Small restaurant kitchens and canteens need one person to turn out stir-fries of the same quality all day, without standing at a wok. They need an electric countertop drum cooker: a turning pot tumbles the food, and the machine raises the pot for loading and tips it out under power. The cook sets heat and speed by hand, often with greasy fingers, and rinses the pot in place from the kitchen's cold tap. Steam, fat and wash water reach every outside face. The dish stands on the same counter as the machine. Two people must be able to lift the machine into place.

| Need | Target or limit |
|---|---|
| Volume | 1,200 a year |
| Batch | 3.5 kg |
| Pot | 360 mm nominal diameter |
| Supply | 220 V single phase, 5 kW |
| Pot speed | adjustable, up to at least 40 rpm |
| Tilt | from loading to emptied in 12 s or less; stays put without power |
| Serving dish | 400 mm wide, 120 mm high |
| Room for all movement, without cord and hose | 750 mm wide, 850 mm deep, 1,000 mm high |
| Mass | 60 kg at most |
| Water | G1/2 tap thread |
| Safety | a stop within reach that never restarts on release; heat off within 1 s if the pot stops turning |
| Cost | €1,400 at the works; €25,000 for all tooling |

**Design reasoning**

**What the batch asks of the drives**

A 3.5 kg batch weighs 34 N. The pot works hardest if it carries the whole batch up to its side: 34 N × 0.178 m = 6.1 N m. Food sticks to the wall once ω²r reaches g, at √(9.81/0.178) = 7.4 rad/s, or 71 rpm. A top speed of 45 rpm therefore still tumbles.

The tilt drive works hardest when the batch sits at the lip, 335 mm from the tilt axis: 34.3 N × 0.335 m = 11.5 N m. The cradle's own imbalance comes on top.

**Heating a pot that turns**

A heating element around the lower half would have about 0.14 m² to radiate from. For 5 kW that is 36 kW/m², and with the pot at 230 °C the element would have to glow at about 640 °C beside fat and wash water. Induction puts the heat into the pot wall itself and needs no contact with it. The pot must then be magnetic, so it is stainless steel 430, 2 mm thick, spun and PTFE-coated.

The coil is 16 turns of litz wire, 11 mm from the pot. A glass blanket and a mica shield lie between them. The coil sits on a moulded PPS-GF40 former, with ferrite bars behind it and airways between them. Mica, PPS and glass let the field through; steel there would heat.

**Where the pot pivots**

A pivot at the rim would keep the lip almost still while pouring. But it would put the moving mass, estimated at 30 kg, about 262 mm off the axis: 30 × 9.81 × 0.262 = 77 N m before any food. I let the tilt axis cross the pot's own axis near its back, so coil and drive lie around the pivot.

A single column would leave the dish freer, but one bearing set would take the overturning moment of the whole cradle. Two columns share the weight at (30 + 3.5) × 9.81 / 2 = 164 N each.

The cradle's rear bottom corner swings at a radius of 383 mm. Above a 120 mm dish the axis must stand at least 503 mm high; it stands at 535. The base is a U with 460 mm between its rails, so the dish goes in from the front. Across the machine, a 434 mm cradle, two 13 mm gaps and two 80 mm columns make 620 mm.

**Tilting, and staying there**

A 24 V worm gearmotor gives 20 N m at 6 rpm. Driving directly, it would have 8.5 N m left after the batch, enough for the cradle's centre of mass to lie only 29 mm off the axis. It would also swing hot oil at 36°/s. An 18-tooth pinion on a 54-tooth wheel gives 57 N m after losses, at 12°/s. That leaves 45.5 N m, or 155 mm of offset.

At the current limit of 85 N m the tooth force is 85 / 0.0675 = 1,260 N. With module 2.5 and a 15 mm face, the root stress is 1,260 / (15 × 2.5 × 0.31) = 108 MPa, or about 170 MPa with the notch at the root, against 305 MPa yield for plain C45.

The worm locks itself, so there is no brake. A cam on the wheel trips a switch at each end, and its arm meets a rubber buffer 2.5° later. This costs less than an encoder and a servo drive. Dowels hold the 90 mm between gear centres.

**Spinning, and taking the pot out**

An 80 W hollow-shaft worm gearmotor gives 8 N m at the pot, against the 6.1 N m needed. The spindle runs in two 6204 bearings, 50 mm apart. A cross pin drives the hub, and a hand nut inside the pot clamps it.

A pot hung from the spindle alone would leave its 4 mm gap to the shield at the mercy of that nut. Two PTFE rollers behind the rim carry the front. They sit on eccentrics, so they can be set to the pot's size.

**Thirty-five sheet pieces and a tooling limit**

Frame, columns and cradle take 35 different sheet pieces. Even at €1,000 a die, stamping would cost €35,000 and break the tooling limit. They are laser-cut and folded from stainless steel 304, mostly 1.2 and 1.5 mm, with 3 and 4 mm mainly where bearings, drives and columns bolt on. Folds have an inside radius equal to the sheet's thickness; only the base's rear corners and the shield's ledges are rolled. The bottom cover and the coil former have slots where folded or welded parts place their nuts.

Shafts, hub, rollers and gears are turned, and the gears are then hobbed. The tooling money goes mainly to the coil former, the touch keys, the heat sink's extrusion die and the pot's spinning mandrel.

**Wires through a moving joint**

The cradle turns only 120°, so slip rings are unnecessary. Mains, earth and signal wires pass through the left trunnion, which is 25 mm outside with a 19 mm bore and a nylon liner. The wires twist in there. The left bearing takes 164 N of weight and, with the tilt drive at its limit, up to (1,260 / cos 20°) × 35 / 495 = 95 N from the overhung gear. At 260 N and a 24.5 mm lever the hollow section sees about 6 MPa.

Supply, contactor and filter stand in the left column and the tilt drive in the right. The harness between them runs inside the base. On the 24 V side the current limits are 4.5 A for tilt and 8.8 A for spin. With 0.5 A for the fan and about 0.3 A for contactor and logic that is 14.1 A, from a 14.6 A supply. Its derating in the closed column's heat has to be worked out; the limits may have to come down.

**Keeping water and heat in their places**

Sponge gaskets seal the shield, and a tube drains its trough through the cradle's left side. The rear vents have a cowl whose mouth points below level at every tilt. One 160 mm fan in the bottom cools the inverter's heat sink first, then the coil.

An infrared sensor watches the pot wall. Hardware comparators drop the contactor at 260 °C, or 0.35 s after the last pulse from the spin motor. Two thermal cut-outs back them up.

**Building and servicing it**

1. The base is welded, its wall spacer last, and gets its feet.
2. The cradle is welded around its bulkhead. Heater, spin drive and shield go in, then the inverter on its bottom cover, which has the baffle welded on.
3. The control column is screwed to the base, and the cradle's hollow trunnion slides into its bearing.
4. The tilt column slides on from the right. Wheel and pinion go in through its open outer side.
5. The harness is laid through hand holes under the base. Covers, knobs, gun and pot follow.

Both columns open outward, so switchgear and gears can be reached with the cradle in place. With pot, clamps and rollers off, the shield slides out forward; the rollers must then be set again.

**Check against the brief**

- Batch, 3.5 kg: spin met, 8 N m against 6.1. Tilt is to be tested, since the cradle's centre of mass must be measured.
- Pot, 360 mm: met. It measures 360 mm outside and 356 mm inside; at 354 mm outside it would miss by 6 mm.
- Supply, 220 V and 5 kW: met by rating for the heater, 5,000 / 220 = 23 A. In all it is about 25 A or 5.5 kW, on 30 A switchgear; if the buyer means 5 kW for the whole machine, the heater must be held to 4.5 kW. Full power is to be tested.
- Speed: met, adjustable up to 45 rpm against 40. The knobs for heat and speed are smooth, 37 mm across; if greasy fingers slip in a trial, they need knurling.
- Tilt: the 120° swing takes 10 s. That the food slides out in the 2 s left, and that the worm holds the loaded cradle without power, are to be tested.
- Dish: its size is met. The narrowest place is 454 mm, between the front feet, and the lowest swing passes 152 mm above the counter. The lip moves back by about 170 mm between 20° and 50° down, so whether a dish catches everything is to be tested.
- Room: width and height met, about 680 mm with the hose union and 870 mm with the lip at its highest. Depth is open: 750 + 100 = 850 mm over the full swing, with the clearance that the wall spacer keeps, leaves nothing for weld and fold tolerances. The cradle's lower front edge must move back, or the buyer allow more.
- Mass: about 51 kg by estimate, to be weighed.
- Water: G1/2 met; sealing against the spray is to be tested, above all at the fan's grille, which faces forward when the mouth is 70° up. Mains parts lie behind it, so a folded baffle stands 24 mm off it against a jet from the front, with a wall along the edge that is then uppermost. The other three edges are open for the air, and a flat jet from the side can still get in there, so they need louvres before release. Whether the fan still cools enough is to be tested.
- Stop: within reach on top of the left column, 315 mm behind the base's front edge. Designed for no restart; to be tested.
- Heat interlock: 0.35 s if the motor stops, to be tested. Missed if the gearbox, the spindle's key or the cross pin breaks, since the pulses come from the motor and not from the pot; then only the temperature limits act. A sensor must take its pulses from the pot's hub instead; how many marks that needs at the slowest speed has to be worked out, and whether it lasts in wash water beside a hub nearly as hot as the pot is to be tested.
- Volume: laser, brake and lathe work suits 1,200 a year; shop capacity is to be confirmed.
- Cost: not costed; works cost and tooling both have to be, against €1,400 and €25,000. Folded sheet, stock gearmotors and limit switches serve it.

Weak spots I accept, except the first two:

- The cradle swings about 61 mm behind the base, so the machine can't stand against a wall. The depth limit leaves 850 − 750 = 100 mm of clearance, so a folded spacer on the base's rear holds the wall 61 + 100 = 161 mm off, to keep hands from being crushed there. ISO 13854 asks 120 mm for an arm. That takes a 181 mm spacer and 870 mm of depth, a question still open with the buyer. Whether the cradle backs off in time at the tilt motor's current limit is to be tested.
- At 20° mouth-up the pot holds only about 2 litres of loose liquid, so a wet batch must tumble with the mouth higher. To prevent scalds, the pot tilts only while its key is held; the lowest angle at which a full wet batch stays in has to be worked out for the manual.
- Gear backlash of 0.3 mm lets the lip move 0.3 × 335 / 67.5 = 1.5 mm.
- The hose's slack lies on the counter.

The model that follows doesn't have the hub sensor or the baffle's louvres yet, and that holds up its release.

design.py (build123d, millimetres) builds the pieces and their assembly, and ends with product, the parts list, where each made piece names the folder of its shop programs. Its other words: bodies: what moves as one, the first standing still; joins: how the copies of a body hold; joints: a tree, each at 0 in the pose drawn; couples: gears, screws, belts and cables; followers: pushed along until they touch; cables: drawn only; order: each copy with the way it comes from, and how far; show: about six seconds of the product at work; carries: the load of its use; yearly: how many are made in a year; spec: the ratings, loads, sizes and flows of such a product; drives: what moves each axis; tools: tool points with their payload. Part 1 of 4:

FILE: design.py
"""Countertop induction drum cooker: a pot that spins in a cradle, which tilts between two columns."""
from functools import cache
from math import acos, asin, atan2, cos, degrees, hypot, radians, sin, tan

from build123d import *


# Sheet
SKIN, FRAME, PLATE, HEAVY = 1.2, 1.5, 3, 4  # thicknesses; each bends at an inside radius of its own size
CLEAR = {3: 3.4, 4: 4.5, 5: 5.5, 6: 6.6, 8: 9, 10: 11}  # clearance holes, ISO 273 medium
CLINCH = {3: (4.2, 6.3, 1.5), 4: (5.4, 7.9, 2), 6: (8.7, 11, 4)}  # self-clinching nuts: hole, body, height
STANDOFF = {3: 4.2, 4: 7.1}  # holes of self-clinching standoffs
WASHER_T = 0.8  # ISO 7089 M4
SPONGE, SQUEEZED = 3, 2  # silicone sponge gaskets, free and fitted
STUD_HOLE = {6: 6.1, 8: 8.1}  # for welded studs
PITCH = {3: 0.5, 4: 0.7, 5: 0.8, 6: 1, 8: 1.25, 10: 1.5}

# Base
HALF_WIDTH, RAIL_W, RAIL_H = 310, 80, 55
BASE_FRONT, BASE_REAR, BASE_CORNER = -285, 320, 50
WALL_SPACER = (360, 161, 30)  # width, depth and height; it keeps the wall a hand's room from the swinging cradle
FOOT_D, FOOT_H = 50, 50
INNER, DECK, CROSS_Y = HALF_WIDTH - RAIL_W, FOOT_H + RAIL_H, BASE_REAR - RAIL_W
FEET = [(side * x, y) for side in (1, -1) for x, y in ((252, -255), (243, 283))]
VENTS, VENT_PITCH, VENT_Y, VENT_W, VENT_H = 39, 10.8, -24.5, 4.5, 43
BOLT_ROWS, DOUBLER_W = (-135, 135), 40
COLUMN_BOLTS = [(x, y) for x in (20, 56) for y in BOLT_ROWS]  # from the rail's inner face
DUCT, DUCT_D = (38, 70), 36  # cable way between rail and column
GLAND_X, GLAND_Z, GLAND_D = -240, FOOT_H + 30, 25  # M25 x 1.5 cord gland
HAND_HOLE, HAND_LAP = (170, 52), (18, 8)  # in the sole, for laying the harness, and their covers' overlap
HAND_HOLES = [*[(side * (INNER + RAIL_W / 2), BOLT_ROWS[1], 90) for side in (1, -1)], *[(side * 108, CROSS_Y + RAIL_W / 2, 0) for side in (1, -1)]]  # x, y, angle
HAND_SCREWS = [(way * (HAND_HOLE[0] / 2 + 10), 0) for way in (1, -1)]

# Columns
COLUMN_H, COLUMN_FOOT, COLUMN_TOP = 530, 180, 113  # height, and half the depth below and above
LEAN = degrees(atan2(COLUMN_FOOT - COLUMN_TOP, COLUMN_H))
SHELL_W, LIP = RAIL_W - SKIN, 24
COVER_MARGIN, COVER_TOP, COVER_INSET = 2.5, 6, 14
column_half = lambda z: COLUMN_FOOT - z * tan(radians(LEAN))
WALL_SCREWS = [
    *[(COVER_INSET - column_half(z), z) for z in (68, 176, 284, 392, 500)],
    *[(column_half(z) - COVER_INSET, z) for z in (25, 156, 275, 395, 494)],
]
CAP_SCREWS, FOOT_SCREWS = [(y, COLUMN_H - COVER_INSET) for y in (-80, 0, 80)], [(y, 11) for y in (-80, 80)]
COVER_SCREWS = WALL_SCREWS + CAP_SCREWS + FOOT_SCREWS
FRAME_EARTH = (20, 30)  # stud in the control column's foot

# Panels; heights run up the column's sloping front
OVERLAY_W, OVERLAY_FROM, OVERLAY_TO, OVERLAY_T = 66, 50, 520, 1
KEYS, KEY_D, KEY_PILOT, KEY_PAD_D = [(0, s) for s in (502.5, 469, 402, 368.5)], 28, 24, 16
KNOBS, KNOB_D, KNOB_L, KNOB_LIFT, KNOB_SCREW_Z = [(0, 422), (0, 351)], 37, 20, 2.5, 8.5
DISPLAYS, DISPLAY_W, DISPLAY_H = [(3, 496), (3, 467)], 42, 25
LAMP = (-25, 494)
SOUND_AT = (-100, 358)  # holes in the control cover, beside the buzzer
BOARD_T, BOARD_LIFT = 1.6, 8
PANEL_BOARD, PANEL_BOARD_MID = (62, 196), 426
PANEL_POSTS = [(x, s) for x in (-24, 24) for s in (336, 432, 516)]
PANEL_PLUG = (0, 18)  # on both panel boards
STOP_Y, BREAKER_AT = 30, 400  # the stop stands on top of the control column, the main switch on its back

# Tilt axis; lengths run outward from the column's inner face
TILT_H, ELEVATION, POUR, LOAD = 430, 20, -50, 70
TILT_Z = DECK + TILT_H
GAP, TRUNNION_D, TRUNNION_FLANGE, TRUNNION_FLANGE_T, TRUNNION_PCD = 13, 25, 58, 6, 42
SEAT, CHEEK = SKIN + HEAVY, SKIN + PLATE  # of the bearings in the columns, and of the trunnions in the cradle
BEARING_BOLTS, BEARING_EAR, BEARING_SET = [(-37.5, 0), (37.5, 0)], 7, 19.5  # flange unit KFL005
MODULE, WHEEL_TEETH, PINION_TEETH, BACKLASH = 2.5, 54, 18, 0.15
CENTRES = MODULE * (WHEEL_TEETH + PINION_TEETH) / 2
CAM_AT, CAM_T, WHEEL_BORE, WHEEL_HUB, WHEEL_FACE = 29.5, 4, 20, 11.5, 15
WHEEL_L, WHEEL_KEY = WHEEL_HUB + WHEEL_FACE, (6, 25, 3.5, 2.8)  # DIN 6885: width, length, depth in shaft and in hub
WHEEL_HOLES, WHEEL_HOLE_D, WHEEL_HOLE_R, CAM_PINS = 6, 25, 41, [(0, -18), (0, 18)]
PINION_AT, PINION_L, PINION_BORE, PINION_KEY = 44, 21, 14, (5, 18, 3, 2.3)
TILT_BOX_T, TILT_FOOT_T, WORM_AT, TILT_MOTOR_BOLTS = 38, 4, (32, 24, 22), [(u, v) for u in (-41, 54) for v in (15, -50)]
DOWEL_D, DOWEL_L, BEARING_DOWELS, MOTOR_DOWELS = 4, 10, [(-27, -13), (27, 13)], [(-41, -17.5), (54, -17.5)]  # they set the gears' centres
DOWEL_FIT, DOWEL_SLOT = DOWEL_D + 0.03, DOWEL_D + 0.5  # in the bearing and the gearmotor
CAM_BASE, CAM_LOBE, CAM_DWELL, CAM_RAMP, CAM_ARM, CAM_ARM_W = 38, 42, 1, 13, 76, 20
SWING, MID_TILT = (LOAD - POUR) / 2, (LOAD + POUR) / 2
STOP_R, BUFFER_D, POST_D, POST_L, TENON, OVERRUN = 70, 25, 20, 34, 12, 2.5
STOP_ANGLE = SWING + OVERRUN + degrees(asin((CAM_ARM_W + BUFFER_D) / 2 / STOP_R))
STOP_POSTS = [(way * STOP_R * sin(radians(STOP_ANGLE)), STOP_R * cos(radians(STOP_ANGLE))) for way in (1, -1)]
SWITCH_R, SWITCH_ANGLE, SWITCH_TAB_AT, SWITCH_BUSH = CAM_BASE + 1, 68, 24.5, (17, 32.5)  # from the roller's tip of a Z-15GQ22
SWITCH_LIFT, FORK_W, LOCK_NUT = CAM_AT + CAM_T / 2 - SEAT, 24, 3  # forks and lock nuts for M12 x 1

# Cradle; its origin is where the axes cross, -y is toward the mouth
SIDE = INNER - GAP
CRADLE_FRONT, CRADLE_REAR, CRADLE_TOP, CRADLE_BOTTOM = -238, 220, 50, -314
SHOULDER, STEP_X, STEP_Z, BOTTOM_X, BOTTOM_FRONT = -151, 169, -243, 135, -195
WAIST = SHOULDER - (SIDE - STEP_X)
HOOD_TOP, HOOD_X, HOOD_FOOT = 120, 110, 15
FAN_Y, FAN, FAN_T, FAN_PITCH = 12, 160, 38, 138.5
BAFFLE_SIZE, BAFFLE_LIFT = (196, 200), 24  # below the fan's grille, and its distance from the bottom cover
BAFFLE_TUBE = (12, 14)  # bore and outside; the fan's screws go in through these
HATCH_X, HATCH_Y, HATCH_LAP = 95, 160, 24  # half the opening in the bottom, and the cover's overlap
HATCH_SCREWS = [*[(x, y) for x in (-82, 82) for y in (-172, 172)], (-107, 0), (107, 0)]
HATCH_SLOT = (7.5, 5)  # under each screw's head, across the bends that place its nut
GRILLE_RINGS, GRILLE_FIRST, GRILLE_PITCH, GRILLE_SLOT, GRILLE_BAR = 5, 19, 14, 8, 7
REAR_WINDOW, REAR_WINDOW_Z = (200, 264), -62
REAR_SCREWS = [(x, z) for x in (-111, 111) for z in (-130, 0, 130)]
REAR_COVER, REAR_VENTS_AT = (REAR_WINDOW[0] + 42, REAR_WINDOW[1] + 30), -70
COWL, COWL_AT = (196, 130, 40), REAR_VENTS_AT - 5  # over the vents
LABEL, LABEL_AT, LABEL_R, LABEL_T = (107, 68), (-79, 46), 3, 0.5
BULKHEAD_Y, BULKHEAD_BOTTOM, YOKE_L = 42, -195, 85
CRADLE_EARTH, CRADLE_DUCT = (-120, -60), (-185, -112)

# Pot and spin axis; lengths run toward the mouth
POT_R, POT_T, RIM_R, RIM_AT, RIM_FLARE = 178, 2, 208, 262, 12
POT_FLOOR, POT_CORNER, RIM_BEND, POT_HOLE = 8, 30, 8, 10.5
POT_DEPTH = RIM_AT - POT_FLOOR - POT_T
STIRRER_ANGLE, STIRRER_TIP = 140, 175
ROLLER_D, ROLLER_W, ROLLER_ANGLE, ROLLER_LIFT, ECCENTRIC = 54, 9, 38, 5, 2
ROLLER_R = POT_R + POT_T + ROLLER_D / 2 - 0.03  # their eccentrics set them against the pot
HOUSING_AT, HOUSING_L, HOUSING_NOSE, HOUSING_PCD = -BULKHEAD_Y - PLATE, 77, 44, 65
SPINDLE_BEARINGS = (HOUSING_AT - 16, HOUSING_AT - 66)  # back faces of the two 6204
SPINDLE_END, HUB_END, PIN_AT, PIN_D, PIN_L = 3, -28, -12, 6, 36
SPINDLE_KEY, SPINDLE_KEY_AT = (5, 40, 3, 2.3), -148  # DIN 6885

SHIELD_R, SHIELD_T, BLANKET_T, BLANKET_ARC, LITZ, LEDGE_W, LEDGE_ARC = 186, 2, 5, 68, 5, 12, 104.7
LEDGE_R, FORMER_R = SHIELD_R + SQUEEZED, SHIELD_R + BLANKET_T + LITZ
CLAMP_X, CLAMP_W, CLAMP_TAB, CLAMP_SCREWS = 192, 28, 9, [(0, y) for y in (-218, -138, -58, 22)]
DRAIN_D, DRAIN_WALL, DRAIN_BEND, DRAIN_BACK, DRAIN_OUT, DRAIN_FALL = 20, 1.5, 40, 88, 200, 15  # from the trough's lowest corner out through the left side
DRAIN_Z = SHIELD_T - SHIELD_R + DRAIN_D / 2 - DRAIN_WALL
COIL_Y, COIL_TURNS, COIL_PITCH, COIL_W, COIL_EYE, COIL_STRAIGHT = -92, 8, 7.7, 7, 16, 116  # turns in each of two layers; it reaches under the pot's corner, where the oil lies
COIL_ENDS = [(COIL_STRAIGHT / 2 + LITZ / 2, COIL_EYE + turns * COIL_PITCH) for turns in (0, COIL_TURNS)]
FORMER_L, FORMER_T, FORMER_ARC, FORMER_FACETS, FORMER_EAR, BRACKET_L = 174, 3, 50, 7, 174, 120
FACET = 2 * FORMER_ARC / FORMER_FACETS
FORMER_BACK = (FORMER_R + FORMER_T) / cos(radians(FACET / 2))
EAR_TOP, EAR_SEAT = (-r * cos(radians(FORMER_ARC)) for r in (FORMER_R, FORMER_BACK))
FORMER_SCREWS, FORMER_SLOT = [(x, y) for x in (-166, 166) for y in (-48, 48)], (8.5, 5)
AIRWAY, AIRWAY_R, AIRWAY_Y = (30, 62), 4, 39  # windows between the ferrite bars, where the fan's air reaches the winding
FERRITE, FERRITE_Y = (15, 60, 5), 46
FERRITES = [(-1, 0), (1, 0), (-2, 0), (2, 0), (-1, 1), (1, 1)]  # flat and layer; they lie two deep behind the coil's straight runs, where the flux is highest
CUT_OUT_D, CUT_OUT_L, COIL_GUARDS = 16, 17, 45  # the pot's cut-out stands in the coil's eye, the coil's own and its thermistor to each side
SENSOR_Y, SENSOR_ANGLE, SENSOR_GAP, SENSOR_SEAT, SENSOR_END, SENSOR_EYE = -30, 62, 12, 27, 42, 10  # it sees the heated band; lengths run out from the shield
SENSOR_FOOT = -(SHIELD_R + SENSOR_SEAT + EAR_TOP * cos(radians(SENSOR_ANGLE))) / sin(radians(SENSOR_ANGLE))
SINK_W, SINK_L, SINK_H, SINK_BASE, SINK_FINS, SINK_FIN_PITCH = 124, 240, 30, 6, 12, 9
INVERTER_BOARD, INVERTER_POSTS = (180, 260), [(x, y) for x in (-54, 54) for y in (-112, 12, 112)]
IGBTS, BRIDGE, SINK_SENSOR = [(x, -11) for x in (-45, -18, 18, 45)], (-9, 46), (27, 48)  # between the fins
IGBT_LEADS, BRIDGE_LEADS = [(-5.45, -19), (0, -24), (5.45, -19)], [(x, -19) for x in (-12.5, -2.5, 5, 12.5)]  # TO-247 with its middle lead set out, and GBJ
LEAD_HOLE, CHIP_ACCESS = 1.6, 8
CARD, CARD_AT, HEADER_PITCH = (72, 42), (48, 40), 2.54  # the inverter's controller, on four headers of three pins
CARD_HEADERS = {"low side": (-31, -17.5), "high side": (-18.5, -17.5), "current": (28, -17.5), "optos": (24, 17.5)}
INVERTER_TERMINALS = {"live": (-20, 79), "neutral": (0, 79), "coil a": (76, -27), "coil b": (69, -116)}
INVERTER_PLUGS = {"control": (-12, 121), "fan": (-72, 121), "pot sensor": (-38, 109), "cut-outs": (72, 121), "coil thermistor": (40, 121), "sink thermistor": (27, 121),
                  "spin pulse": (13, 121)}

# Gear plate in the control column: u toward the front, v above the rail
GEAR_PLATE, GEAR_PLATE_SCREWS = [(135, 35), (105, 355)], [(-127, 44), (127, 44), (-97, 346), (97, 346)]
SUPPLY_AT, SUPPLY_SCREWS = (31, 242), [(u, v) for u in (-25, 25) for v in (-75, 75)]
CONTACTOR_AT, CONTACTOR_SCREWS = (-62, 182), [(0, -38), (0, 38)]
FILTER_AT, FILTER_SCREWS = (-62, 292), [(0, -50), (0, 50)]
TERMINALS_AT, TERMINAL_SCREWS = (-70, 95), [(-33, 0), (33, 0)]
MOTOR_BOARD_AT, MOTOR_BOARD = (50, 83), (140, 84)
MOTOR_PLUGS = {"contactor": (52, 33), "stop": (-45, 33), "supply": (-25, 33), "cradle": (30, 33), "display": (64, 0),
               "tilt": (-48.5, -33), "spin": (-19, -33), "limits": (20, -33), "keys": (42, -33)}
MOTOR_BOARD_POSTS = [(u, v) for u in (-65, 0, 65) for v in (-37, 37)]
TIE_AT, COLUMN_LANE, CRADLE_LANE = 62, 46.5, -196.5  # where the bundle is tied below each end of the cable trunnion

# Spray gun
GUN_AT, GUN_LEAN, GUN_L, GUN_NECK = (338, -82, DECK + 409), 29, 172, 18
HOLDER_T, HOLDER_X, HOLDER_SCREWS = PLATE, (-17, 9), [(-11, -20), (3, -20)]
TINE_TIP, TINE_LAND, TINE_W, TINE_FLARE = 18, 0.6, 7, 3  # the fork's tips are ground thin and flared, so that they find the gun's neck
LEVER_PIVOT, HOSE_D = (0, 24, 16), 14

# Frames
CRADLE = Pos(0, 0, TILT_Z) * Rot(-ELEVATION, 0, 0)
SPIN = CRADLE * Plane.XZ.location
FLIP = Rot(180, 0, 0)
GUN = Pos(GUN_AT) * Rot(GUN_LEAN, 0, 0)
GUN_HEAD = Pos(0, 0, 29) * Rot(74, 0, 0)
HOLDER = GUN * Plane.YZ.offset(HALF_WIDTH - GUN_AT[0]).location
CHAMFER_L = hypot(BOTTOM_FRONT - CRADLE_FRONT, STEP_Z - CRADLE_BOTTOM)
CHAMFER_ANGLE = degrees(atan2(BOTTOM_FRONT - CRADLE_FRONT, STEP_Z - CRADLE_BOTTOM))
column_at = lambda side: Pos(side * INNER, 0, DECK)
axle = lambda side: Plane((side * INNER, 0, TILT_Z), x_dir=(0, side, 0), z_dir=(side, 0, 0)).location
panel = lambda side: column_at(side) * Pos(side * RAIL_W / 2, -COLUMN_FOOT, 0) * Rot(90 - LEAN, 0, 0)
back = lambda side: column_at(side) * Pos(side * RAIL_W / 2, COLUMN_FOOT, 0) * Rot(0, 0, 180) * Rot(90 - LEAN, 0, 0)
GEAR = axle(-1) * Pos(0, -TILT_H, BOARD_LIFT)
SENSOR = Pos(0, SENSOR_Y, 0) * Rot(0, SENSOR_ANGLE, 0) * Pos(0, 0, -SHIELD_R) * FLIP  # in the heater
SENSOR_BRACKET = Pos(SENSOR_FOOT, 0, EAR_TOP)
DRAIN = Pos(0, BULKHEAD_Y + PLATE, DRAIN_Z) * Rot(0, -DRAIN_FALL, 0)  # in the cradle
STOP = Pos(RAIL_W / 2, -STOP_Y, 0)  # in the control cap
hand_hole = lambda x, y, angle: Pos(x, y) * Rot(0, 0, angle)
on_roller = lambda side: Rot(0, 0, side * ROLLER_ANGLE) * Pos(0, -ROLLER_R) * Rot(0, 0, 90 + 90 * side)
BOSSES = [tuple((on_roller(side) * Pos(ECCENTRIC, 0)).position)[:2] for side in (1, -1)]
shifted = lambda points, by: [(x + by[0], y + by[1]) for x, y in points]
square = lambda pitch: [(x * pitch / 2, y * pitch / 2) for x in (-1, 1) for y in (-1, 1)]
TRUNNION_BOLTS, HOUSING_BOLTS = (square(pcd * cos(radians(45))) for pcd in (TRUNNION_PCD, HOUSING_PCD))
BASED = (Align.CENTER, Align.CENTER, Align.MIN)


# ---------------------------------------------------------------- features

def setback(angle, t):
    """From a bend's corner on the sheet's outer face to where its radius starts."""
    return (2 * t if angle > 0 else t) * tan(radians(abs(angle) / 2))


def edge(middle, out, up, length):
    """An edge of a sheet's outer face: the sheet runs on along out, and its metal lies along up."""
    return Plane(middle, x_dir=Vector(out).cross(Vector(up)), z_dir=up), length


def flange(start, t, angle, reach, ears=(0, 0), slants=(0, 0), radius=None):
    """Adds a bend toward the metal's side and the flat after it. Ears widen the flat, slants narrow its tip. Gives the tip's edge."""
    plane, length = start
    radius = radius or t
    hinge = Axis(plane.from_local_coords((0, 0, t + radius if angle > 0 else -radius)), plane.x_dir * (1 if angle > 0 else -1))
    with BuildSketch(Plane(plane.origin + plane.z_dir * t / 2, x_dir=plane.x_dir, z_dir=plane.y_dir)) as section:
        Rectangle(length, t)
    revolve(section.sketch, hinge, abs(angle))
    flat = Plane(Face.make_rect(1, 1, plane).rotate(hinge, abs(angle)).center(), x_dir=plane.x_dir, z_dir=plane.z_dir.rotate(Axis((0, 0, 0), plane.x_dir), angle))
    left, right = -length / 2 - ears[0], length / 2 + ears[1]
    with BuildSketch(flat) as leg:
        Polygon((left, 0), (right, 0), (right - slants[1], reach), (left + slants[0], reach), align=None)
    extrude(leg.sketch, t, dir=flat.z_dir)
    tip = flat.from_local_coords(((slants[0] - slants[1]) / 2, reach, 0))
    return Plane(tip, x_dir=flat.x_dir, z_dir=flat.z_dir), length - sum(slants)


def flanges(start, t, *legs):
    """A run of flanges, each (angle, length from corner to corner) or (angle, length, slants)."""
    for (angle, length, *slants), after in zip(legs, [*legs[1:], None]):
        reach = length - setback(angle, t) - (setback(after[0], t) if after else 0)
        start = flange(start, t, angle, reach, slants=slants[0] if slants else (0, 0))


def pierce(plane, points, d, depth=6):
    """Round holes that reach depth to both sides of the plane."""
    with BuildSketch(plane) as holes:
        with Locations(*points):
            Circle(d / 2)
    extrude(holes.sketch, depth, both=True, mode=Mode.SUBTRACT)


def symmetric(half):
    """The whole outline from its right half, given from the bottom up."""
    return [*half, *[(-x, y) for x, y in reversed(half)]]


def chamfered(profile):
    """The corners (diameter, z) of a closed profile; a third number chamfers that corner."""
    corners = []
    for before, (d, z, *size), after in zip([profile[-1], *profile], profile, [*profile[1:], profile[0]]):
        for other in (before, after) if size else ():
            run = hypot((other[0] - d) / 2, other[1] - z)
            corners.append((d + (other[0] - d) * size[0] / run, z + (other[1] - z) * size[0] / run))
        corners += [] if size else [(d, z)]
    return corners


def turned(profile, plane=Plane.XZ, mode=Mode.ADD):
    """Revolves a profile of (diameter, z) corners about the plane's y axis."""
    with BuildSketch(plane) as section:
        Polygon(*[(d / 2, z) for d, z in chamfered(profile)], align=None)
    revolve(section.sketch, Axis(plane.origin, plane.y_dir), mode=mode)


def keyseat(key, d, z):
    """A round-ended seat in the +x side of a shaft."""
    with BuildSketch(Plane.YZ.offset(d / 2 - key[2])) as seat:
        with Locations((0, z)):
            SlotOverall(key[1], key[0], rotation=90)
    extrude(seat.sketch, key[0], mode=Mode.SUBTRACT)


def keyway(key, d, length):
    """A keyway through the +x side of a bore."""
    Box(d / 2 + key[3], key[0], 2 * length, align=(Align.MIN, Align.CENTER, Align.CENTER), mode=Mode.SUBTRACT)


def dowel_seats(dowels, depth):
    """A reamed hole for the first dowel, and for the second a short slot that points at the first."""
    first, second = dowels
    with BuildSketch() as seats:
        with Locations(first):
            Circle(DOWEL_FIT / 2)
        with Locations(second):
            SlotOverall(DOWEL_SLOT, DOWEL_FIT, rotation=degrees(atan2(second[1] - first[1], second[0] - first[0])))
    extrude(seats.sketch, depth, mode=Mode.SUBTRACT)


def gear_outline(teeth):
    """Involute spur teeth of 20 degrees, the first on +x."""
    pitch, pressure = MODULE * teeth / 2, radians(20)
    base, tip, root = pitch * cos(pressure), pitch + MODULE, pitch - 1.25 * MODULE
    involute = lambda a: degrees(tan(a) - a)
    half = lambda r: 90 / teeth - degrees(BACKLASH / 2 / pitch) + involute(pressure) - involute(acos(min(base / r, 1)))
    at = lambda r, angle: (r * cos(radians(angle)), r * sin(radians(angle)))
    low = max(base, root)
    radii = [low + (tip - low) * k / 5 for k in range(6)]
    with BuildSketch() as outline:
        with BuildLine():
            for middle in (360 * k / teeth for k in range(teeth)):
                for way in (-1, 1):
                    Spline(*[at(r, middle + way * half(r)) for r in radii])
                    if low > root:
                        Line(at(root, middle + way * half(low)), at(low, middle + way * half(low)))
                ThreePointArc(at(tip, middle - half(tip)), at(tip, middle), at(tip, middle + half(tip)))
                ThreePointArc(at(root, middle + half(low)), at(root, middle + 180 / teeth), at(root, middle + 360 / teeth - half(low)))
        make_face()
    return outline.sketch


def saddle(inside, outside, arc, length):
    """Adds a piece of tube about the y axis, arc degrees to each side of its bottom."""
    with BuildSketch(Plane.YZ.rotated((0, arc, 0))) as wall:
        with Locations((0, -(inside + outside) / 2)):
            Rectangle(length, outside - inside)
    revolve(wall.sketch, -Axis.Y, 2 * arc)


def mirrored(part):
    with BuildPart() as other:
        add(part)
        mirror(about=Plane.YZ, mode=Mode.REPLACE)
    return other.part


# ---------------------------------------------------------------- base

@cache
def make_right_rail():
    t, front = FRAME, BASE_FRONT + 2 * FRAME
    with BuildPart() as rail:
        with BuildSketch() as top:
            Polygon((2 * t, front), (RAIL_W - t, front), (RAIL_W - t, BASE_REAR - t), (2 * t, BASE_REAR - t), align=None)
            fillet(top.vertices().group_by(Axis.Y)[-1].sort_by(Axis.X)[-1], BASE_CORNER - t)
        extrude(amount=-t)
        flange(edge((2 * t, (front + CROSS_Y) / 2, 0), (-1, 0, 0), (0, 0, -1), CROSS_Y - front), t, 90, RAIL_H - 2 * t, ears=(0, t - 0.2))
        flange(edge(((RAIL_W + t) / 2, front, 0), (0, -1, 0), (0, 0, -1), RAIL_W - 3 * t), t, 90, RAIL_H - 2 * t, ears=(2 * t, t))
        with BuildSketch(Plane.YZ):
            with Locations((VENT_Y, -RAIL_H / 2)), GridLocations(VENT_PITCH, 0, VENTS, 1):
                SlotOverall(VENT_H, VENT_W, rotation=90)
        extrude(amount=t, mode=Mode.SUBTRACT)
        pierce(Plane.XY, COLUMN_BOLTS, CLEAR[6])
        pierce(Plane.XY, [DUCT], DUCT_D)
    return rail.part


def make_left_rail():
    return mirrored(make_right_rail())


def make_cross_member():
    t = FRAME
    with BuildPart() as member:
        with BuildSketch():
            with Locations((0, (RAIL_W + t) / 2)):
                Rectangle(2 * (INNER + 2 * t), RAIL_W - 3 * t)
        extrude(amount=-t)
        flange(edge((0, 2 * t, 0), (0, -1, 0), (0, 0, -1), 2 * (INNER + 2 * t)), t, 90, RAIL_H - 2 * t, ears=(-t - 0.2,) * 2)
    return member.part


def make_skirt():
    t, straight = FRAME, HALF_WIDTH - BASE_CORNER
    with BuildPart() as skirt:
        with BuildSketch(Plane.XZ):
            Rectangle(2 * straight, RAIL_H)
        extrude(amount=t)
        for side in (1, -1):
            flange(edge((side * straight, 0, 0), (side, 0, 0), (0, -1, 0), RAIL_H), t, 90, BASE_REAR - BASE_CORNER - BASE_FRONT - t, radius=BASE_CORNER - t)
        pierce(Plane.XZ, [(GLAND_X, GLAND_Z - FOOT_H - RAIL_H / 2)], GLAND_D + 0.4)
    return skirt.part


def make_wall_spacer():  # a stirrup, welded to the skirt by its feet
    t, (width, depth, height) = PLATE, WALL_SPACER
    half = width / 2 - 2 * t
    with BuildPart() as spacer:
        with BuildSketch(Plane.XZ):
            Rectangle(2 * half, height)
        extrude(amount=t)
        for side in (1, -1):
            flanges(edge((side * half, 0, 0), (side, 0, 0), (0, -1, 0), height), t, (90, depth - t), (-90, 20))
    return spacer.part


def make_doubler():  # carries a pair of column screws to the rail's walls
    with BuildPart() as doubler:
        with BuildSketch():
            with Locations((2 * FRAME, 0)):
                RectangleRounded(RAIL_W - 3 * FRAME - 0.3, DOUBLER_W, 2, align=(Align.MIN, Align.CENTER))
        extrude(amount=HEAVY)
        pierce(Plane.XY, [(x, 0) for x, _ in COLUMN_BOLTS[::2]], CLEAR[6])
    return doubler.part


def make_sole():  # closes the base from below
    t = FRAME
    with BuildPart() as sole:
        with BuildSketch() as outline:
            Polygon(*symmetric([(INNER + t, CROSS_Y + t), (INNER + t, BASE_FRONT + t), (HALF_WIDTH - t, BASE_FRONT + t), (HALF_WIDTH - t, BASE_REAR - t)]), align=None)
            fillet(outline.vertices().group_by(Axis.Y)[-1], BASE_CORNER - t)
        extrude(amount=t)
        pierce(Plane.XY, FEET, CLEAR[10])
        pierce(Plane.XY, [(side * (INNER + x), y) for side in (1, -1) for x, y in COLUMN_BOLTS if y < 0], 16)  # for the driver, and to drain
        with BuildSketch():
            with Locations(*[hand_hole(*place) for place in HAND_HOLES]):
                RectangleRounded(*HAND_HOLE, 10)
                with Locations(*HAND_SCREWS):
                    Circle(CLINCH[4][0] / 2)
        extrude(amount=t, mode=Mode.SUBTRACT)
    return sole.part


def make_sole_cover():
    with BuildPart() as cover:
        with BuildSketch():
            RectangleRounded(*[size + 2 * lap for size, lap in zip(HAND_HOLE, HAND_LAP)], 8)
        extrude(amount=SKIN)
        pierce(Plane.XY, HAND_SCREWS, CLEAR[4])
    return cover.part


# ---------------------------------------------------------------- columns

MITRE = (LIP - 2 * SKIN) / tan(radians(45 + LEAN / 2))


def column_shell(side):
    """A tapered channel, open toward the outside, with a lip on each wall for the cover."""
    t, up, top = SKIN, Vector(side, 0, 0), COLUMN_H - SKIN
    half = lambda z: column_half(z) - 2 * t / cos(radians(LEAN))
    with BuildPart() as shell:
        with BuildSketch(Plane.YZ):
            Polygon(*symmetric([(half(0), 0), (half(top), top)]), align=None)
        extrude(amount=t, dir=up)
        for way in (-1, 1):
            low, high = (Vector(0, way * half(z), z) for z in (0, top - 2 * t * sin(radians(LEAN))))
            start = edge((low + high) / 2, (0, way * cos(radians(LEAN)), sin(radians(LEAN))), up, (high - low).length)
            tip, length = flange(start, t, 90, SHELL_W - 4 * t)
            slants = ((LIP - 2 * t) * tan(radians(LEAN)), MITRE + t)
            lip = Plane(tip.origin + (low - high).normalized() * t / 2, x_dir=tip.x_dir, z_dir=tip.z_dir), length - t
            flange(lip, t, 90, LIP - 2 * t, slants=slants if tip.x_dir.Z > 0 else slants[::-1])
        pierce(Plane.YZ.offset(side * SHELL_W), WALL_SCREWS, CLINCH[4][0])
        pierce(on_column(side, axle), [(0, 0)], TRUNNION_D + 3)
        pierce(on_column(side, axle), BEARING_BOLTS, STUD_HOLE[8])
        pierce(on_column(side, panel), PANEL_POSTS, STANDOFF[3])
    return shell.part


def on_column(side, frame):
    return Plane(column_at(side).inverse() * frame(side))


def make_tilt_column():
    with BuildPart() as column:
        add(column_shell(1))
        pierce(on_column(1, panel), KEYS, KEY_PILOT + 0.3)
        pierce(on_column(1, axle), shifted(TILT_MOTOR_BOLTS, (0, -CENTRES)), STUD_HOLE[6])
    return column.part


def make_control_column():
    with BuildPart() as column:
        add(column_shell(-1))
        with BuildSketch(on_column(-1, panel)):
            with Locations(*DISPLAYS):
                Rectangle(DISPLAY_W + 0.6, DISPLAY_H + 0.6)
        extrude(amount=-SKIN, mode=Mode.SUBTRACT)
        pierce(on_column(-1, panel), KNOBS, 7.5)
        pierce(on_column(-1, panel), [LAMP], 5.5)
        with BuildSketch(on_column(-1, back)):  # for the breaker
            with Locations((0, BREAKER_AT)):
                Rectangle(25, 45)
        extrude(amount=-SKIN, mode=Mode.SUBTRACT)
        pierce(on_column(-1, axle), shifted(GEAR_PLATE_SCREWS, (0, -TILT_H)), STANDOFF[4])
    return column.part


@cache
def cover_blank():
    with BuildPart() as cover:
        with BuildSketch():
            Polygon(*symmetric([(column_half(z) - COVER_MARGIN, z) for z in (1, COLUMN_H - COVER_TOP)]), align=None)
            fillet(vertices(), 2)
        extrude(amount=SKIN)
        pierce(Plane.XY, COVER_SCREWS, CLEAR[4])
    return cover.part


def make_control_cover():
    with BuildPart() as cover:
        add(cover_blank())
        with Locations(SOUND_AT), HexLocations(2.5, 4, 4):
            Hole(1.5)
    return cover.part


def make_tilt_cover():
    with BuildPart() as cover:
        add(cover_blank())
        pierce(Plane(cover_at(1).inverse() * HOLDER), HOLDER_SCREWS, CLINCH[4][0])
    return cover.part


def cover_at(side):
    return column_at(side) * Plane.YZ.offset(SHELL_W if side > 0 else -RAIL_W).location


@cache
def make_column_cap():
    t, length = SKIN, 2 * COLUMN_TOP
    with BuildPart() as cap:
        with BuildSketch():
            Rectangle(SHELL_W - 2 * t, length, align=(Align.MIN, Align.CENTER))
        extrude(amount=-t)
        flange(edge((SHELL_W - 2 * t, 0, 0), (1, 0, 0), (0, 0, -1), length - 5 * t), t, 90, LIP - 2 * t, slants=(MITRE, MITRE))
        pierce(Plane.YZ.offset(SHELL_W), shifted(CAP_SCREWS, (0, -COLUMN_H)), CLINCH[4][0])
    return cap.part


def make_control_cap():
    with BuildPart() as cap:
        add(make_column_cap())
        pierce(Plane(STOP), [(0, 0)], 22.3)  # IEC 60947-5-1 panel hole for the stop button
    return cap.part


def folded_foot():
    t = PLATE
    with BuildPart() as foot:
        with BuildSketch() as floor:
            with Locations((SKIN, 0)):
                Rectangle(SHELL_W - 2 * t - SKIN, 2 * (column_half(t) - SKIN - 0.05), align=(Align.MIN, Align.CENTER))
            fillet(floor.vertices(), 2)
        extrude(amount=t)
        flanges(edge((SHELL_W - 2 * t, 0, 0), (1, 0, 0), (0, 0, 1), 2 * (column_half(LIP) - LIP - 0.5)), t, (90, LIP))
        pierce(Plane.XY, COLUMN_BOLTS, CLINCH[6][0])
        pierce(Plane.XY, [DUCT, (DUCT[0], -DUCT[1])], DUCT_D)  # two, so that it serves in either column
        pierce(Plane.XY, [FRAME_EARTH], 5)
    return foot.part


def make_column_foot():
    with BuildPart() as foot:
        add(folded_foot())
        pierce(Plane.YZ.offset(SHELL_W), FOOT_SCREWS, CLINCH[4][0], depth=PLATE)
    return foot.part


def bearing_plate(width, below, above):
    with BuildPart() as plate:
        with BuildSketch():
            with Locations((0, (above - below) / 2)):
                RectangleRounded(width, above + below, 8)
        extrude(amount=HEAVY)
        pierce(Plane.XY, [(0, 0)], TRUNNION_D + 3)
        pierce(Plane.XY, BEARING_BOLTS, STUD_HOLE[8])
    return plate.part


def make_bearing_plate():
    return bearing_plate(110, TIE_AT + 12, 45)


DOWELS = BEARING_DOWELS + shifted(MOTOR_DOWELS, (0, -CENTRES))


def drive_blank():
    with BuildPart() as plate:
        add(bearing_plate(176, CENTRES + 65, 45))
        pierce(Plane.XY, shifted(TILT_MOTOR_BOLTS, (0, -CENTRES)), STUD_HOLE[6])
        pierce(Plane.XY, STOP_POSTS, TENON + 0.2)
        with BuildSketch():  # for the switch forks' tenons
            with PolarLocations(SWITCH_R + SWITCH_TAB_AT, 2, -90 - SWITCH_ANGLE, 4 * SWITCH_ANGLE):
                Rectangle(HEAVY + 0.3, TENON + 0.3)
        extrude(amount=HEAVY, mode=Mode.SUBTRACT)
    return plate.part


def make_drive_plate():
    with BuildPart() as plate:
        add(drive_blank())
        pierce(Plane.XY, DOWELS, DOWEL_D)
    return plate.part


def make_switch_fork():  # open at one side, so that the switch slides out from under the wheel
    with BuildPart() as fork:
        with BuildSketch() as outline:
            Polygon(*symmetric([(TENON / 2, 0.5 - SWITCH_LIFT - HEAVY), (TENON / 2, -SWITCH_LIFT), (FORK_W / 2, -SWITCH_LIFT), (FORK_W / 2, FORK_W / 2)]), align=None)
            fillet(outline.vertices().group_by(Axis.Y)[-1], 3)
            with Locations((-FORK_W / 2, 0)):
                SlotCenterToCenter(FORK_W, 12.3, mode=Mode.SUBTRACT)
        extrude(amount=HEAVY)
    return fork.part


DEVICE_SCREWS = shifted(CONTACTOR_SCREWS, CONTACTOR_AT) + shifted(FILTER_SCREWS, FILTER_AT) + shifted(TERMINAL_SCREWS, TERMINALS_AT)


def make_gear_plate():  # carries the supply and the switchgear
    with BuildPart() as plate:
        with BuildSketch():
            Polygon(*symmetric(GEAR_PLATE), align=None)
            fillet(vertices(), 4)
        extrude(amount=FRAME)
        pierce(Plane.XY, GEAR_PLATE_SCREWS + shifted(SUPPLY_SCREWS, SUPPLY_AT), CLEAR[4])
        pierce(Plane.XY, DEVICE_SCREWS, CLINCH[4][0])
        pierce(Plane.XY, shifted(MOTOR_BOARD_POSTS, MOTOR_BOARD_AT), STANDOFF[3])
    return plate.part


def holder_blank():
    t, reach, (heel, root) = HOLDER_T, GUN_AT[0] - HALF_WIDTH, HOLDER_X
    with BuildPart() as holder:
        with BuildSketch() as foot:
            with Locations((heel, -2 * t)):
                Rectangle(root - heel, 21, align=(Align.MIN, Align.MAX))
            fillet(foot.vertices().group_by(Axis.Y)[0], 5)
        extrude(amount=t)
        flange(edge(((heel + root) / 2, -2 * t, 0), (0, 1, 0), (0, 0, 1), root - heel), t, 90, reach + GUN_NECK / 2 + TINE_W - 2 * t, ears=(0, TINE_TIP - root))
        fillet(holder.edges().filter_by(Axis.Y).group_by(Axis.Z)[-1].sort_by(Axis.X)[0], 12)
        with BuildSketch(Plane.XZ):  # the fork slopes down to its closed end, so the gun's weight keeps it there
            with Locations((TINE_TIP, reach)):
                SlotCenterToCenter(2 * TINE_TIP, GUN_NECK + 0.4)
        extrude(amount=t, mode=Mode.SUBTRACT)
        chamfer(holder.edges().filter_by(Axis.Y).group_by(Axis.X)[-1].sort_by(Axis.Z)[1:3], TINE_FLARE)
        pierce(Plane.XY, HOLDER_SCREWS, CLEAR[4])
    return holder.part


def make_gun_holder():
    taken = (HOLDER_T - TINE_LAND) / 2
    with BuildPart() as holder:
        add(holder_blank())
        with BuildSketch():
            for face, way in ((0, -1), (-HOLDER_T, 1)):
                Polygon(*[(HOLDER_X[1], face), (TINE_TIP, face), (TINE_TIP, face + way * taken)][::way], align=None)
        extrude(amount=2 * (GUN_AT[0] - HALF_WIDTH), mode=Mode.SUBTRACT)
    return holder.part


# ---------------------------------------------------------------- panels and boards

def overlay_blank():
    with BuildPart() as overlay:
        with BuildSketch():
            with Locations((0, (OVERLAY_FROM + OVERLAY_TO) / 2)):
                RectangleRounded(OVERLAY_W, OVERLAY_TO - OVERLAY_FROM, 1)
        extrude(amount=OVERLAY_T)
    return overlay.part


def make_key_overlay():
    with BuildPart() as overlay:
        add(overlay_blank())
        pierce(Plane.XY, KEYS, KEY_D + 0.6)
    return overlay.part


def make_display_overlay():  # its windows are clear film, here left open
    with BuildPart() as overlay:
        add(overlay_blank())
        with BuildSketch():
            with Locations(*DISPLAYS):
                RectangleRounded(DISPLAY_W - 2, DISPLAY_H - 2, 1)
        extrude(amount=OVERLAY_T, mode=Mode.SUBTRACT)
        pierce(Plane.XY, KNOBS, 7.5)
        pierce(Plane.XY, [LAMP], 5.5)
    return overlay.part


def make_touch_key():
    """An insulating window through the steel wall, through which the sensor feels a finger."""
    with BuildPart() as key:
        turned([(0, -SKIN), (KEY_PILOT, -SKIN, 0.3), (KEY_PILOT, 0), (KEY_D, 0), (KEY_D, OVERLAY_T, 0.3), (0, OVERLAY_T)])
    return key.part


KNOB_BORE, KNOB_RECESS = 13.2, 4.5  # depths for the encoder's 6 mm shaft and its bush
KNOB = [(10, 0, 0.5), (KNOB_D, 0, 0.5), (KNOB_D, KNOB_L, 1), (0, KNOB_L), (0, KNOB_BORE + 1.8), (6, KNOB_BORE), (6, KNOB_RECESS, 0.5), (10, KNOB_RECESS)]


def make_knob():
    with BuildPart() as knob:
        turned(KNOB)
        with BuildSketch(Plane.YZ):  # set screw
            with Locations((0, KNOB_SCREW_Z)):
                Circle(2)
        extrude(amount=KNOB_D, mode=Mode.SUBTRACT)
    return knob.part


def bare_board(size, posts):
    with BuildPart() as board:
        with BuildSketch():
            Rectangle(*size)
        extrude(amount=BOARD_T)
        pierce(Plane.XY, posts, 3.2)
    return board.part


def on_panel_board(points):
    """Places on the panel as the board has them: its parts face into the column."""
    return [(-x, s - PANEL_BOARD_MID) for x, s in points]


def make_display_board():
    with BuildPart() as board:
        add(bare_board(PANEL_BOARD, on_panel_board(PANEL_POSTS)))
        with BuildSketch():  # for the encoders' lugs
            with Locations(*on_panel_board(KNOBS)), GridLocations(0, 11.2, 1, 2):
                SlotOverall(2.8, 1.5)
        extrude(amount=BOARD_T, mode=Mode.SUBTRACT)
    return board.part


def make_key_board():
    return bare_board(PANEL_BOARD, on_panel_board(PANEL_POSTS))


def make_motor_board():
    return bare_board(MOTOR_BOARD, MOTOR_BOARD_POSTS)


def make_inverter_board():
    with BuildPart() as board:
        add(bare_board(INVERTER_BOARD, INVERTER_POSTS))
        pierce(Plane.XY, [*IGBTS, BRIDGE], CHIP_ACCESS)
        pierce(Plane.XY, INVERTER_TERMINALS.values(), 4.3)
        for at, leads in (*[(at, IGBT_LEADS) for at in IGBTS], (BRIDGE, BRIDGE_LEADS)):
            pierce(Plane.XY, shifted(leads, at), LEAD_HOLE)
    return board.part


def make_inverter_card():
    with BuildPart() as card:
        Box(*CARD, BOARD_T, align=BASED)
    return card.part


# ---------------------------------------------------------------- tilt drive, all

JOURNAL, SPIGOT = TRUNNION_D - 0.01, -4  # h6 in the flange bearings
TRUNNION_ROOT = [(TRUNNION_D, SPIGOT, 0.5), (TRUNNION_D, 0), (TRUNNION_FLANGE, 0, 0.5), (TRUNNION_FLANGE, TRUNNION_FLANGE_T, 0.5), (JOURNAL, TRUNNION_FLANGE_T)]
TRUNNION_SHOULDER = GAP + CAM_AT
TRUNNION_END = TRUNNION_SHOULDER + CAM_T + WHEEL_L - 0.5
TRUNNION_KEY_AT, TRUNNION_TAP = TRUNNION_SHOULDER + 15, 18
DRIVE_TRUNNION = [(0, SPIGOT), *TRUNNION_ROOT, (JOURNAL, TRUNNION_SHOULDER, 0.5), (WHEEL_BORE - 0.02, TRUNNION_SHOULDER), (WHEEL_BORE - 0.02, TRUNNION_END, 0.8), (0, TRUNNION_END)]
CABLE_BORE = 19
CABLE_TRUNNION = [(CABLE_BORE, SPIGOT, 1), *TRUNNION_ROOT, (JOURNAL, TRUNNION_SHOULDER, 0.8), (CABLE_BORE, TRUNNION_SHOULDER, 1)]
COUNTERSINK = 13.6  # ISO 10642 M6


def tapped_end(d, depth, face, way=-1):
    """A blind thread on the axis, with its tapping drill three pitches deeper."""
    core, floor = d - PITCH[d], face + way * (depth + 3 * PITCH[d])
    turned([(0, face), (d, face), (d, face + way * depth), (core, face + way * depth), (core, floor), (0, floor + way * 0.3 * core)], mode=Mode.SUBTRACT)


def trunnion(profile):
    with BuildPart() as shaft:
        turned(profile)
        with Locations(Plane.XY.offset(TRUNNION_FLANGE_T)), Locations(*TRUNNION_BOLTS):
            CounterSinkHole(CLEAR[6] / 2, COUNTERSINK / 2, TRUNNION_FLANGE_T, 90)
    return shaft.part


def make_drive_trunnion():
    with BuildPart() as shaft:
        add(trunnion(DRIVE_TRUNNION))
        keyseat(WHEEL_KEY, WHEEL_BORE, TRUNNION_KEY_AT)
        tapped_end(8, TRUNNION_TAP, TRUNNION_END)
    return shaft.part


def make_cable_trunnion():
    return trunnion(CABLE_TRUNNION)


THRUST_T = GAP - TRUNNION_FLANGE_T - 0.5  # the bearings' set screws hold the cradle between the columns
THRUST_WASHER = [(TRUNNION_D + 0.2, 0, 0.6), (48, 0, 0.5), (48, THRUST_T), (TRUNNION_D + 0.2, THRUST_T)]
WHEEL_D, PINION_D, PINION_KEY_AT = MODULE * (WHEEL_TEETH + 2), MODULE * (PINION_TEETH + 2), 10
TILT_WHEEL = [(WHEEL_BORE, 0, 0.6), (50, 0, 0.5), (50, WHEEL_HUB), (WHEEL_D, WHEEL_HUB, 0.5), (WHEEL_D, WHEEL_L, 0.5), (WHEEL_BORE, WHEEL_L, 0.6)]
PINION = [(PINION_BORE, 0, 0.6), (PINION_D, 0, 0.5), (PINION_D, PINION_L, 0.5), (PINION_BORE, PINION_L, 0.6)]
STOP_POST = [(0, 0.5 - HEAVY), (TENON, 0.5 - HEAVY, 0.5), (TENON, 0), (POST_D, 0), (POST_D, POST_L, 1), (0, POST_L)]


def make_thrust_washer():
    with BuildPart() as washer:
        turned(THRUST_WASHER)
    return washer.part


def make_tilt_wheel():
    with BuildPart() as wheel:
        turned(TILT_WHEEL)
        extrude(gear_outline(WHEEL_TEETH), WHEEL_L, mode=Mode.INTERSECT)
        keyway(WHEEL_KEY, WHEEL_BORE, WHEEL_L)
        with PolarLocations(WHEEL_HOLE_R, WHEEL_HOLES):
            Hole(WHEEL_HOLE_D / 2)
        pierce(Plane.XY, CAM_PINS, PIN_D, depth=WHEEL_L)
    return wheel.part


def make_pinion():
    with BuildPart() as pinion:
        turned(PINION)
        extrude(gear_outline(PINION_TEETH), PINION_L, mode=Mode.INTERSECT)
        keyway(PINION_KEY, PINION_BORE, PINION_L)
    return pinion.part


def make_limit_cam():
    """Pinned to the wheel. Its lobe presses a switch at each end of the tilt; its arm meets a buffer just beyond."""
    at = lambda r, angle: (r * cos(radians(angle)), r * sin(radians(angle)))
    dwell, ramp = CAM_DWELL, CAM_RAMP
    with BuildPart() as cam:
        with BuildSketch(Plane.XY.rotated((0, 0, MID_TILT))):
            Circle(CAM_BASE)
            with BuildLine():
                ThreePointArc(at(CAM_LOBE, 180 - dwell), at(CAM_LOBE, 180), at(CAM_LOBE, 180 + dwell))
                Polyline(at(CAM_LOBE, 180 + dwell), at(CAM_BASE, 180 + dwell + ramp), at(CAM_BASE, 180 - dwell - ramp), at(CAM_LOBE, 180 - dwell))
            make_face()
            RectangleRounded(CAM_ARM, CAM_ARM_W, 3, align=(Align.MIN, Align.CENTER))
            Circle(WHEEL_BORE / 2 + 0.1, mode=Mode.SUBTRACT)
        extrude(amount=CAM_T)
        keyway((WHEEL_KEY[0] + 0.4, *WHEEL_KEY[1:]), WHEEL_BORE, CAM_T)
        pierce(Plane.XY, CAM_PINS, PIN_D)
    return cam.part


def make_stop_post():
    with BuildPart() as post:
        turned(STOP_POST)
    return post.part


# ---------------------------------------------------------------- cradle

SLANT_L = hypot(STEP_X - BOTTOM_X, STEP_Z - CRADLE_BOTTOM)
SLANT_ANGLE = degrees(atan2(STEP_X - BOTTOM_X, STEP_Z - CRADLE_BOTTOM))
FLANK = [(STEP_X, WAIST), (SIDE, SHOULDER), (SIDE, CRADLE_TOP)]
DECK_X = 179.5  # the decks' inner edge, against the shield
BOTTOM_LIP, FRONT_LIP, REAR_LIP = BOTTOM_X - HATCH_X, FAN_Y - HATCH_Y - BOTTOM_FRONT, CRADLE_REAR - FAN_Y - HATCH_Y
HOOD_EAVES = HOOD_X + HOOD_TOP - CRADLE_TOP - SKIN


@cache
def make_right_side():
    t, front, rear = SKIN, CRADLE_FRONT + FRAME, CRADLE_REAR - SKIN
    top, low, middle = CRADLE_TOP - setback(90, t), SHOULDER + setback(45, t), (front + rear) / 2
    with BuildPart() as side:
        with BuildSketch(Plane.YZ.offset(SIDE)):
            with Locations((middle, (top + low) / 2)):
                Rectangle(rear - front, top - low)
        extrude(amount=-t)
        flanges(edge((SIDE, middle, top), (0, 0, 1), (-1, 0, 0), rear - front), t, (90, SIDE - DECK_X))
        start = edge((SIDE, middle, low), (0, 0, -1), (-1, 0, 0), rear - front - 0.6)
        flanges(start, t, (45, hypot(SIDE - STEP_X, SHOULDER - WAIST)), (-45, WAIST - STEP_Z),
                (SLANT_ANGLE, SLANT_L, (BOTTOM_FRONT - CRADLE_FRONT + 0.4, 1)), (90 - SLANT_ANGLE, BOTTOM_LIP, (FRONT_LIP - 2, REAR_LIP - 2)))
        pierce(Plane.YZ.offset(SIDE), [(0, 0)], TRUNNION_D + 0.3)
        pierce(Plane.YZ.offset(SIDE), TRUNNION_BOLTS, CLEAR[6])
        pierce(Plane.XY.offset(CRADLE_BOTTOM), shifted(HATCH_SCREWS[-1:], (0, FAN_Y)), CLINCH[4][0])
        pierce(Plane.XY.offset(CRADLE_TOP), shifted(CLAMP_SCREWS, (CLAMP_X, 0)), CLINCH[4][0])
    return side.part


def make_left_side():
    spout = (BULKHEAD_Y + PLATE + DRAIN_BACK, DRAIN_Z - (STEP_X - SKIN / 2) * tan(radians(DRAIN_FALL)))
    with BuildPart() as side:
        add(mirrored(make_right_side()))
        pierce(Plane.YZ.offset(-STEP_X), [spout], DRAIN_D + 1.2, depth=SKIN)  # for the drain
    return side.part

def make_cradle_front():
    t = FRAME
    low = STEP_Z + setback(CHAMFER_ANGLE, t)
    with BuildPart() as front:
        with BuildSketch(Plane.XZ.offset(-CRADLE_FRONT)):
            Polygon(*symmetric([(STEP_X, low), *FLANK]), align=None)
            Circle(SHIELD_R + 0.3, mode=Mode.SUBTRACT)
            with Locations(*BOSSES):
                Circle(BOSS_D / 2 + 0.1, mode=Mode.SUBTRACT)
        extrude(amount=-t)
        flanges(edge((0, CRADLE_FRONT, low), (0, 0, -1), (0, 1, 0), 2 * STEP_X), t,
                (CHAMFER_ANGLE, CHAMFER_L, (STEP_X - BOTTOM_X + 1.5,) * 2), (90 - CHAMFER_ANGLE, FRONT_LIP, (BOTTOM_LIP - 1,) * 2))
        pierce(Plane.XY.offset(CRADLE_BOTTOM), shifted([p for p in HATCH_SCREWS if p[1] < 0], (0, FAN_Y)), CLINCH[4][0])
    return front.part


def make_cradle_rear():
    t = SKIN
    low, half = CRADLE_BOTTOM + setback(90, t), BOTTOM_X - 1.5
    with BuildPart() as rear:
        with BuildSketch(Plane.XZ.offset(-CRADLE_REAR)):
            Polygon(*symmetric([(half, low), (STEP_X, STEP_Z), *FLANK, (HOOD_EAVES + t, CRADLE_TOP), (HOOD_X, HOOD_TOP)]), align=None)
            with Locations((0, REAR_WINDOW_Z)):
                RectangleRounded(*REAR_WINDOW, 10, mode=Mode.SUBTRACT)
                with Locations(*REAR_SCREWS):
                    Circle(CLINCH[4][0] / 2, mode=Mode.SUBTRACT)
        extrude(amount=t)
        flanges(edge((0, CRADLE_REAR, low), (0, 0, -1), (0, -1, 0), 2 * half), t, (90, REAR_LIP, (BOTTOM_LIP - 1,) * 2))
        pierce(Plane.XY.offset(CRADLE_BOTTOM), shifted([p for p in HATCH_SCREWS if p[1] > 0], (0, FAN_Y)), CLINCH[4][0])
    return rear.part


def make_hood():  # over the spin drive
    t, length = SKIN, CRADLE_REAR - SKIN - BULKHEAD_Y
    half, middle = HOOD_X - setback(45, t), BULKHEAD_Y + length / 2
    with BuildPart() as hood:
        with BuildSketch(Plane.XY.offset(HOOD_TOP)):
            with Locations((0, middle)):
                Rectangle(2 * half, length)
        extrude(amount=-t)
        for side in (1, -1):
            flanges(edge((side * half, middle, HOOD_TOP), (side, 0, 0), (0, 0, -1), length), t, (45, (HOOD_EAVES - HOOD_X) / cos(radians(45))), (-45, HOOD_FOOT))
    return hood.part


def make_bulkhead():
    """The cradle's yoke: the trunnions bolt to its cheeks and the spindle housing to its web."""
    t, cheek = PLATE, SIDE - SKIN
    web, top, low = cheek - 2 * t, CRADLE_TOP - SKIN - 2.5, SHOULDER + 4
    gable, ridge = HOOD_X - SKIN * tan(radians(22.5)), HOOD_TOP - SKIN
    with BuildPart() as bulkhead:
        with BuildSketch(Plane.XZ.offset(-BULKHEAD_Y - t)) as outline:
            Polygon(*symmetric([(web - (low - BULKHEAD_BOTTOM), BULKHEAD_BOTTOM), (web, low), (web, top), (DECK_X - 0.6, top),
                                (DECK_X - 0.6, ridge - (DECK_X - 0.6 - gable)), (gable, ridge)]), align=None)
            fillet(outline.vertices().group_by(Axis.Y)[-1], 4)
        extrude(amount=t)
        for side in (1, -1):
            start = edge((side * web, BULKHEAD_Y + t, (top + low) / 2), (side, 0, 0), (0, -1, 0), top - low)
            flanges(start, t, (90, YOKE_L, (0, 100)[::side]))
            pierce(Plane.YZ.offset(side * cheek), [(0, 0)], TRUNNION_D + 0.3)
            pierce(Plane.YZ.offset(side * cheek), TRUNNION_BOLTS, CLINCH[6][0])
        wall = Plane.XZ.offset(-BULKHEAD_Y)
        pierce(wall, [(0, 0)], HOUSING_NOSE + 0.3)
        pierce(wall, HOUSING_BOLTS, CLEAR[6])
        pierce(wall, [CRADLE_EARTH], 5)
        pierce(wall, [CRADLE_DUCT], DUCT_D)
        pierce(wall, [(0, DRAIN_Z)], DRAIN_D - 2 * DRAIN_WALL)
    return bulkhead.part


def make_drain_tube():
    """Falls at every tilt that holds liquid in the trough, and ends beside the place of the serving dish."""
    with BuildPart() as tube:
        with BuildLine() as way:
            FilletPolyline((0, 0), (0, DRAIN_BACK), (-DRAIN_OUT, DRAIN_BACK), radius=DRAIN_BEND)
        with BuildSketch(Plane.XZ):
            Circle(DRAIN_D / 2)
            Circle(DRAIN_D / 2 - DRAIN_WALL, mode=Mode.SUBTRACT)
        sweep(path=way.wire())
    return tube.part


def make_shield_ledge():
    with BuildPart() as ledge:
        saddle(LEDGE_R, LEDGE_R + SKIN, LEDGE_ARC, LEDGE_W)
    return ledge.part


def make_shield_clamp():
    """Holds an edge of the shield down on its ledges; its tab keeps the shield from sliding out."""
    t, front = FRAME, CRADLE_FRONT + FRAME
    with BuildPart() as clamp:
        with BuildSketch():
            with Locations((0, front)):
                Rectangle(CLAMP_W, BULKHEAD_Y - 0.5 - front, align=(Align.CENTER, Align.MIN))
        extrude(amount=-t)
        flanges(edge((0, front, 0), (0, -1, 0), (0, 0, -1), CLAMP_W), t, (90, CLAMP_TAB))
        pierce(Plane.XY, CLAMP_SCREWS, CLEAR[4])
    return clamp.part


DECK_GASKET = (CLAMP_W + 2, BULKHEAD_Y - CRADLE_FRONT - FRAME)


def make_deck_gasket():
    with BuildPart() as gasket:
        with BuildSketch():
            with Locations((0, BULKHEAD_Y)):
                RectangleRounded(*DECK_GASKET, 1, align=(Align.CENTER, Align.MAX))
        extrude(amount=SPONGE)
        pierce(Plane.XY, CLAMP_SCREWS, CLEAR[4])
    return gasket.part


def make_coil_bracket():
    t, wall, tip = FRAME, SIDE - SKIN, 157
    with BuildPart() as bracket:
        with BuildSketch():
            with Locations((tip, 0)):
                Rectangle(wall - 2 * t - tip, BRACKET_L, align=(Align.MIN, Align.CENTER))
        extrude(amount=t)
        flanges(edge((wall - 2 * t, 0, 0), (1, 0, 0), (0, 0, 1), BRACKET_L), t, (90, 25))
        pierce(Plane.XY, FORMER_SCREWS[2:], CLINCH[4][0])
    return bracket.part


def make_sensor_bracket():  # takes the sensor on the bench, and goes under the former's left screws
    t, start = FRAME, setback(SENSOR_ANGLE, FRAME)
    seat = Plane(SENSOR_BRACKET.inverse() * SENSOR * Pos(0, 0, SENSOR_SEAT))
    with BuildPart() as bracket:
        with BuildSketch():
            with Locations((start, 0)):
                Rectangle(16, BRACKET_L, align=(Align.MIN, Align.CENTER))
        extrude(amount=t)
        flanges(edge((start, 0, 0), (-1, 0, 0), (0, 0, 1), BRACKET_L), t, (SENSOR_ANGLE, hypot(seat.origin.X, seat.origin.Z) + FORK_W / 2))
        pierce(Plane.XY, shifted(FORMER_SCREWS[:2], (-SENSOR_FOOT, 0)), CLEAR[4], depth=t)
        pierce(seat, [(0, 0)], 12.3)
    return bracket.part


def make_bottom_cover():
    with BuildPart() as cover:
        with BuildSketch() as grille:
            for ring in reversed(range(GRILLE_RINGS)):
                Circle(GRILLE_FIRST + ring * GRILLE_PITCH + GRILLE_SLOT / 2)
                Circle(GRILLE_FIRST + ring * GRILLE_PITCH - GRILLE_SLOT / 2, mode=Mode.SUBTRACT)
            Rectangle(2 * FAN, GRILLE_BAR, mode=Mode.SUBTRACT)
            Rectangle(GRILLE_BAR, 2 * FAN, mode=Mode.SUBTRACT)
            Circle(5)
        with BuildSketch() as plate:
            RectangleRounded(2 * (HATCH_X + HATCH_LAP), 2 * (HATCH_Y + HATCH_LAP), 3)
            add(grille.sketch_local, mode=Mode.SUBTRACT)
            with Locations(*[Pos(x, y) * Rot(0, 0, 90 if y else 0) for x, y in HATCH_SCREWS]):
                SlotOverall(*HATCH_SLOT, mode=Mode.SUBTRACT)
        extrude(plate.sketch, SKIN)
        pierce(Plane.XY, square(FAN_PITCH), CLEAR[4])
    return cover.part


def make_fan_baffle():
    """Keeps a jet out of the fan's grille. Its wall is uppermost when the grille faces forward."""
    t, (width, length) = SKIN, BAFFLE_SIZE
    with BuildPart() as baffle:
        with BuildSketch():
            with Locations((0, t)):
                Rectangle(width, length - 2 * t)
        extrude(amount=t)
        flange(edge((0, 2 * t - length / 2, 0), (0, -1, 0), (0, 0, 1), width), t, 90, BAFFLE_LIFT - t - 0.3)
        pierce(Plane.XY, square(FAN_PITCH), BAFFLE_TUBE[0])
    return baffle.part


def make_rear_cover():  # lets the cooling air out
    with BuildPart() as cover:
        with BuildSketch():
            RectangleRounded(*REAR_COVER, 5)
            with Locations((0, REAR_VENTS_AT)), GridLocations(10, 54, 18, 2):
                SlotOverall(46, 5, rotation=90, mode=Mode.SUBTRACT)
        extrude(amount=SKIN)
        pierce(Plane.XY, REAR_SCREWS, CLEAR[4])
    return cover.part
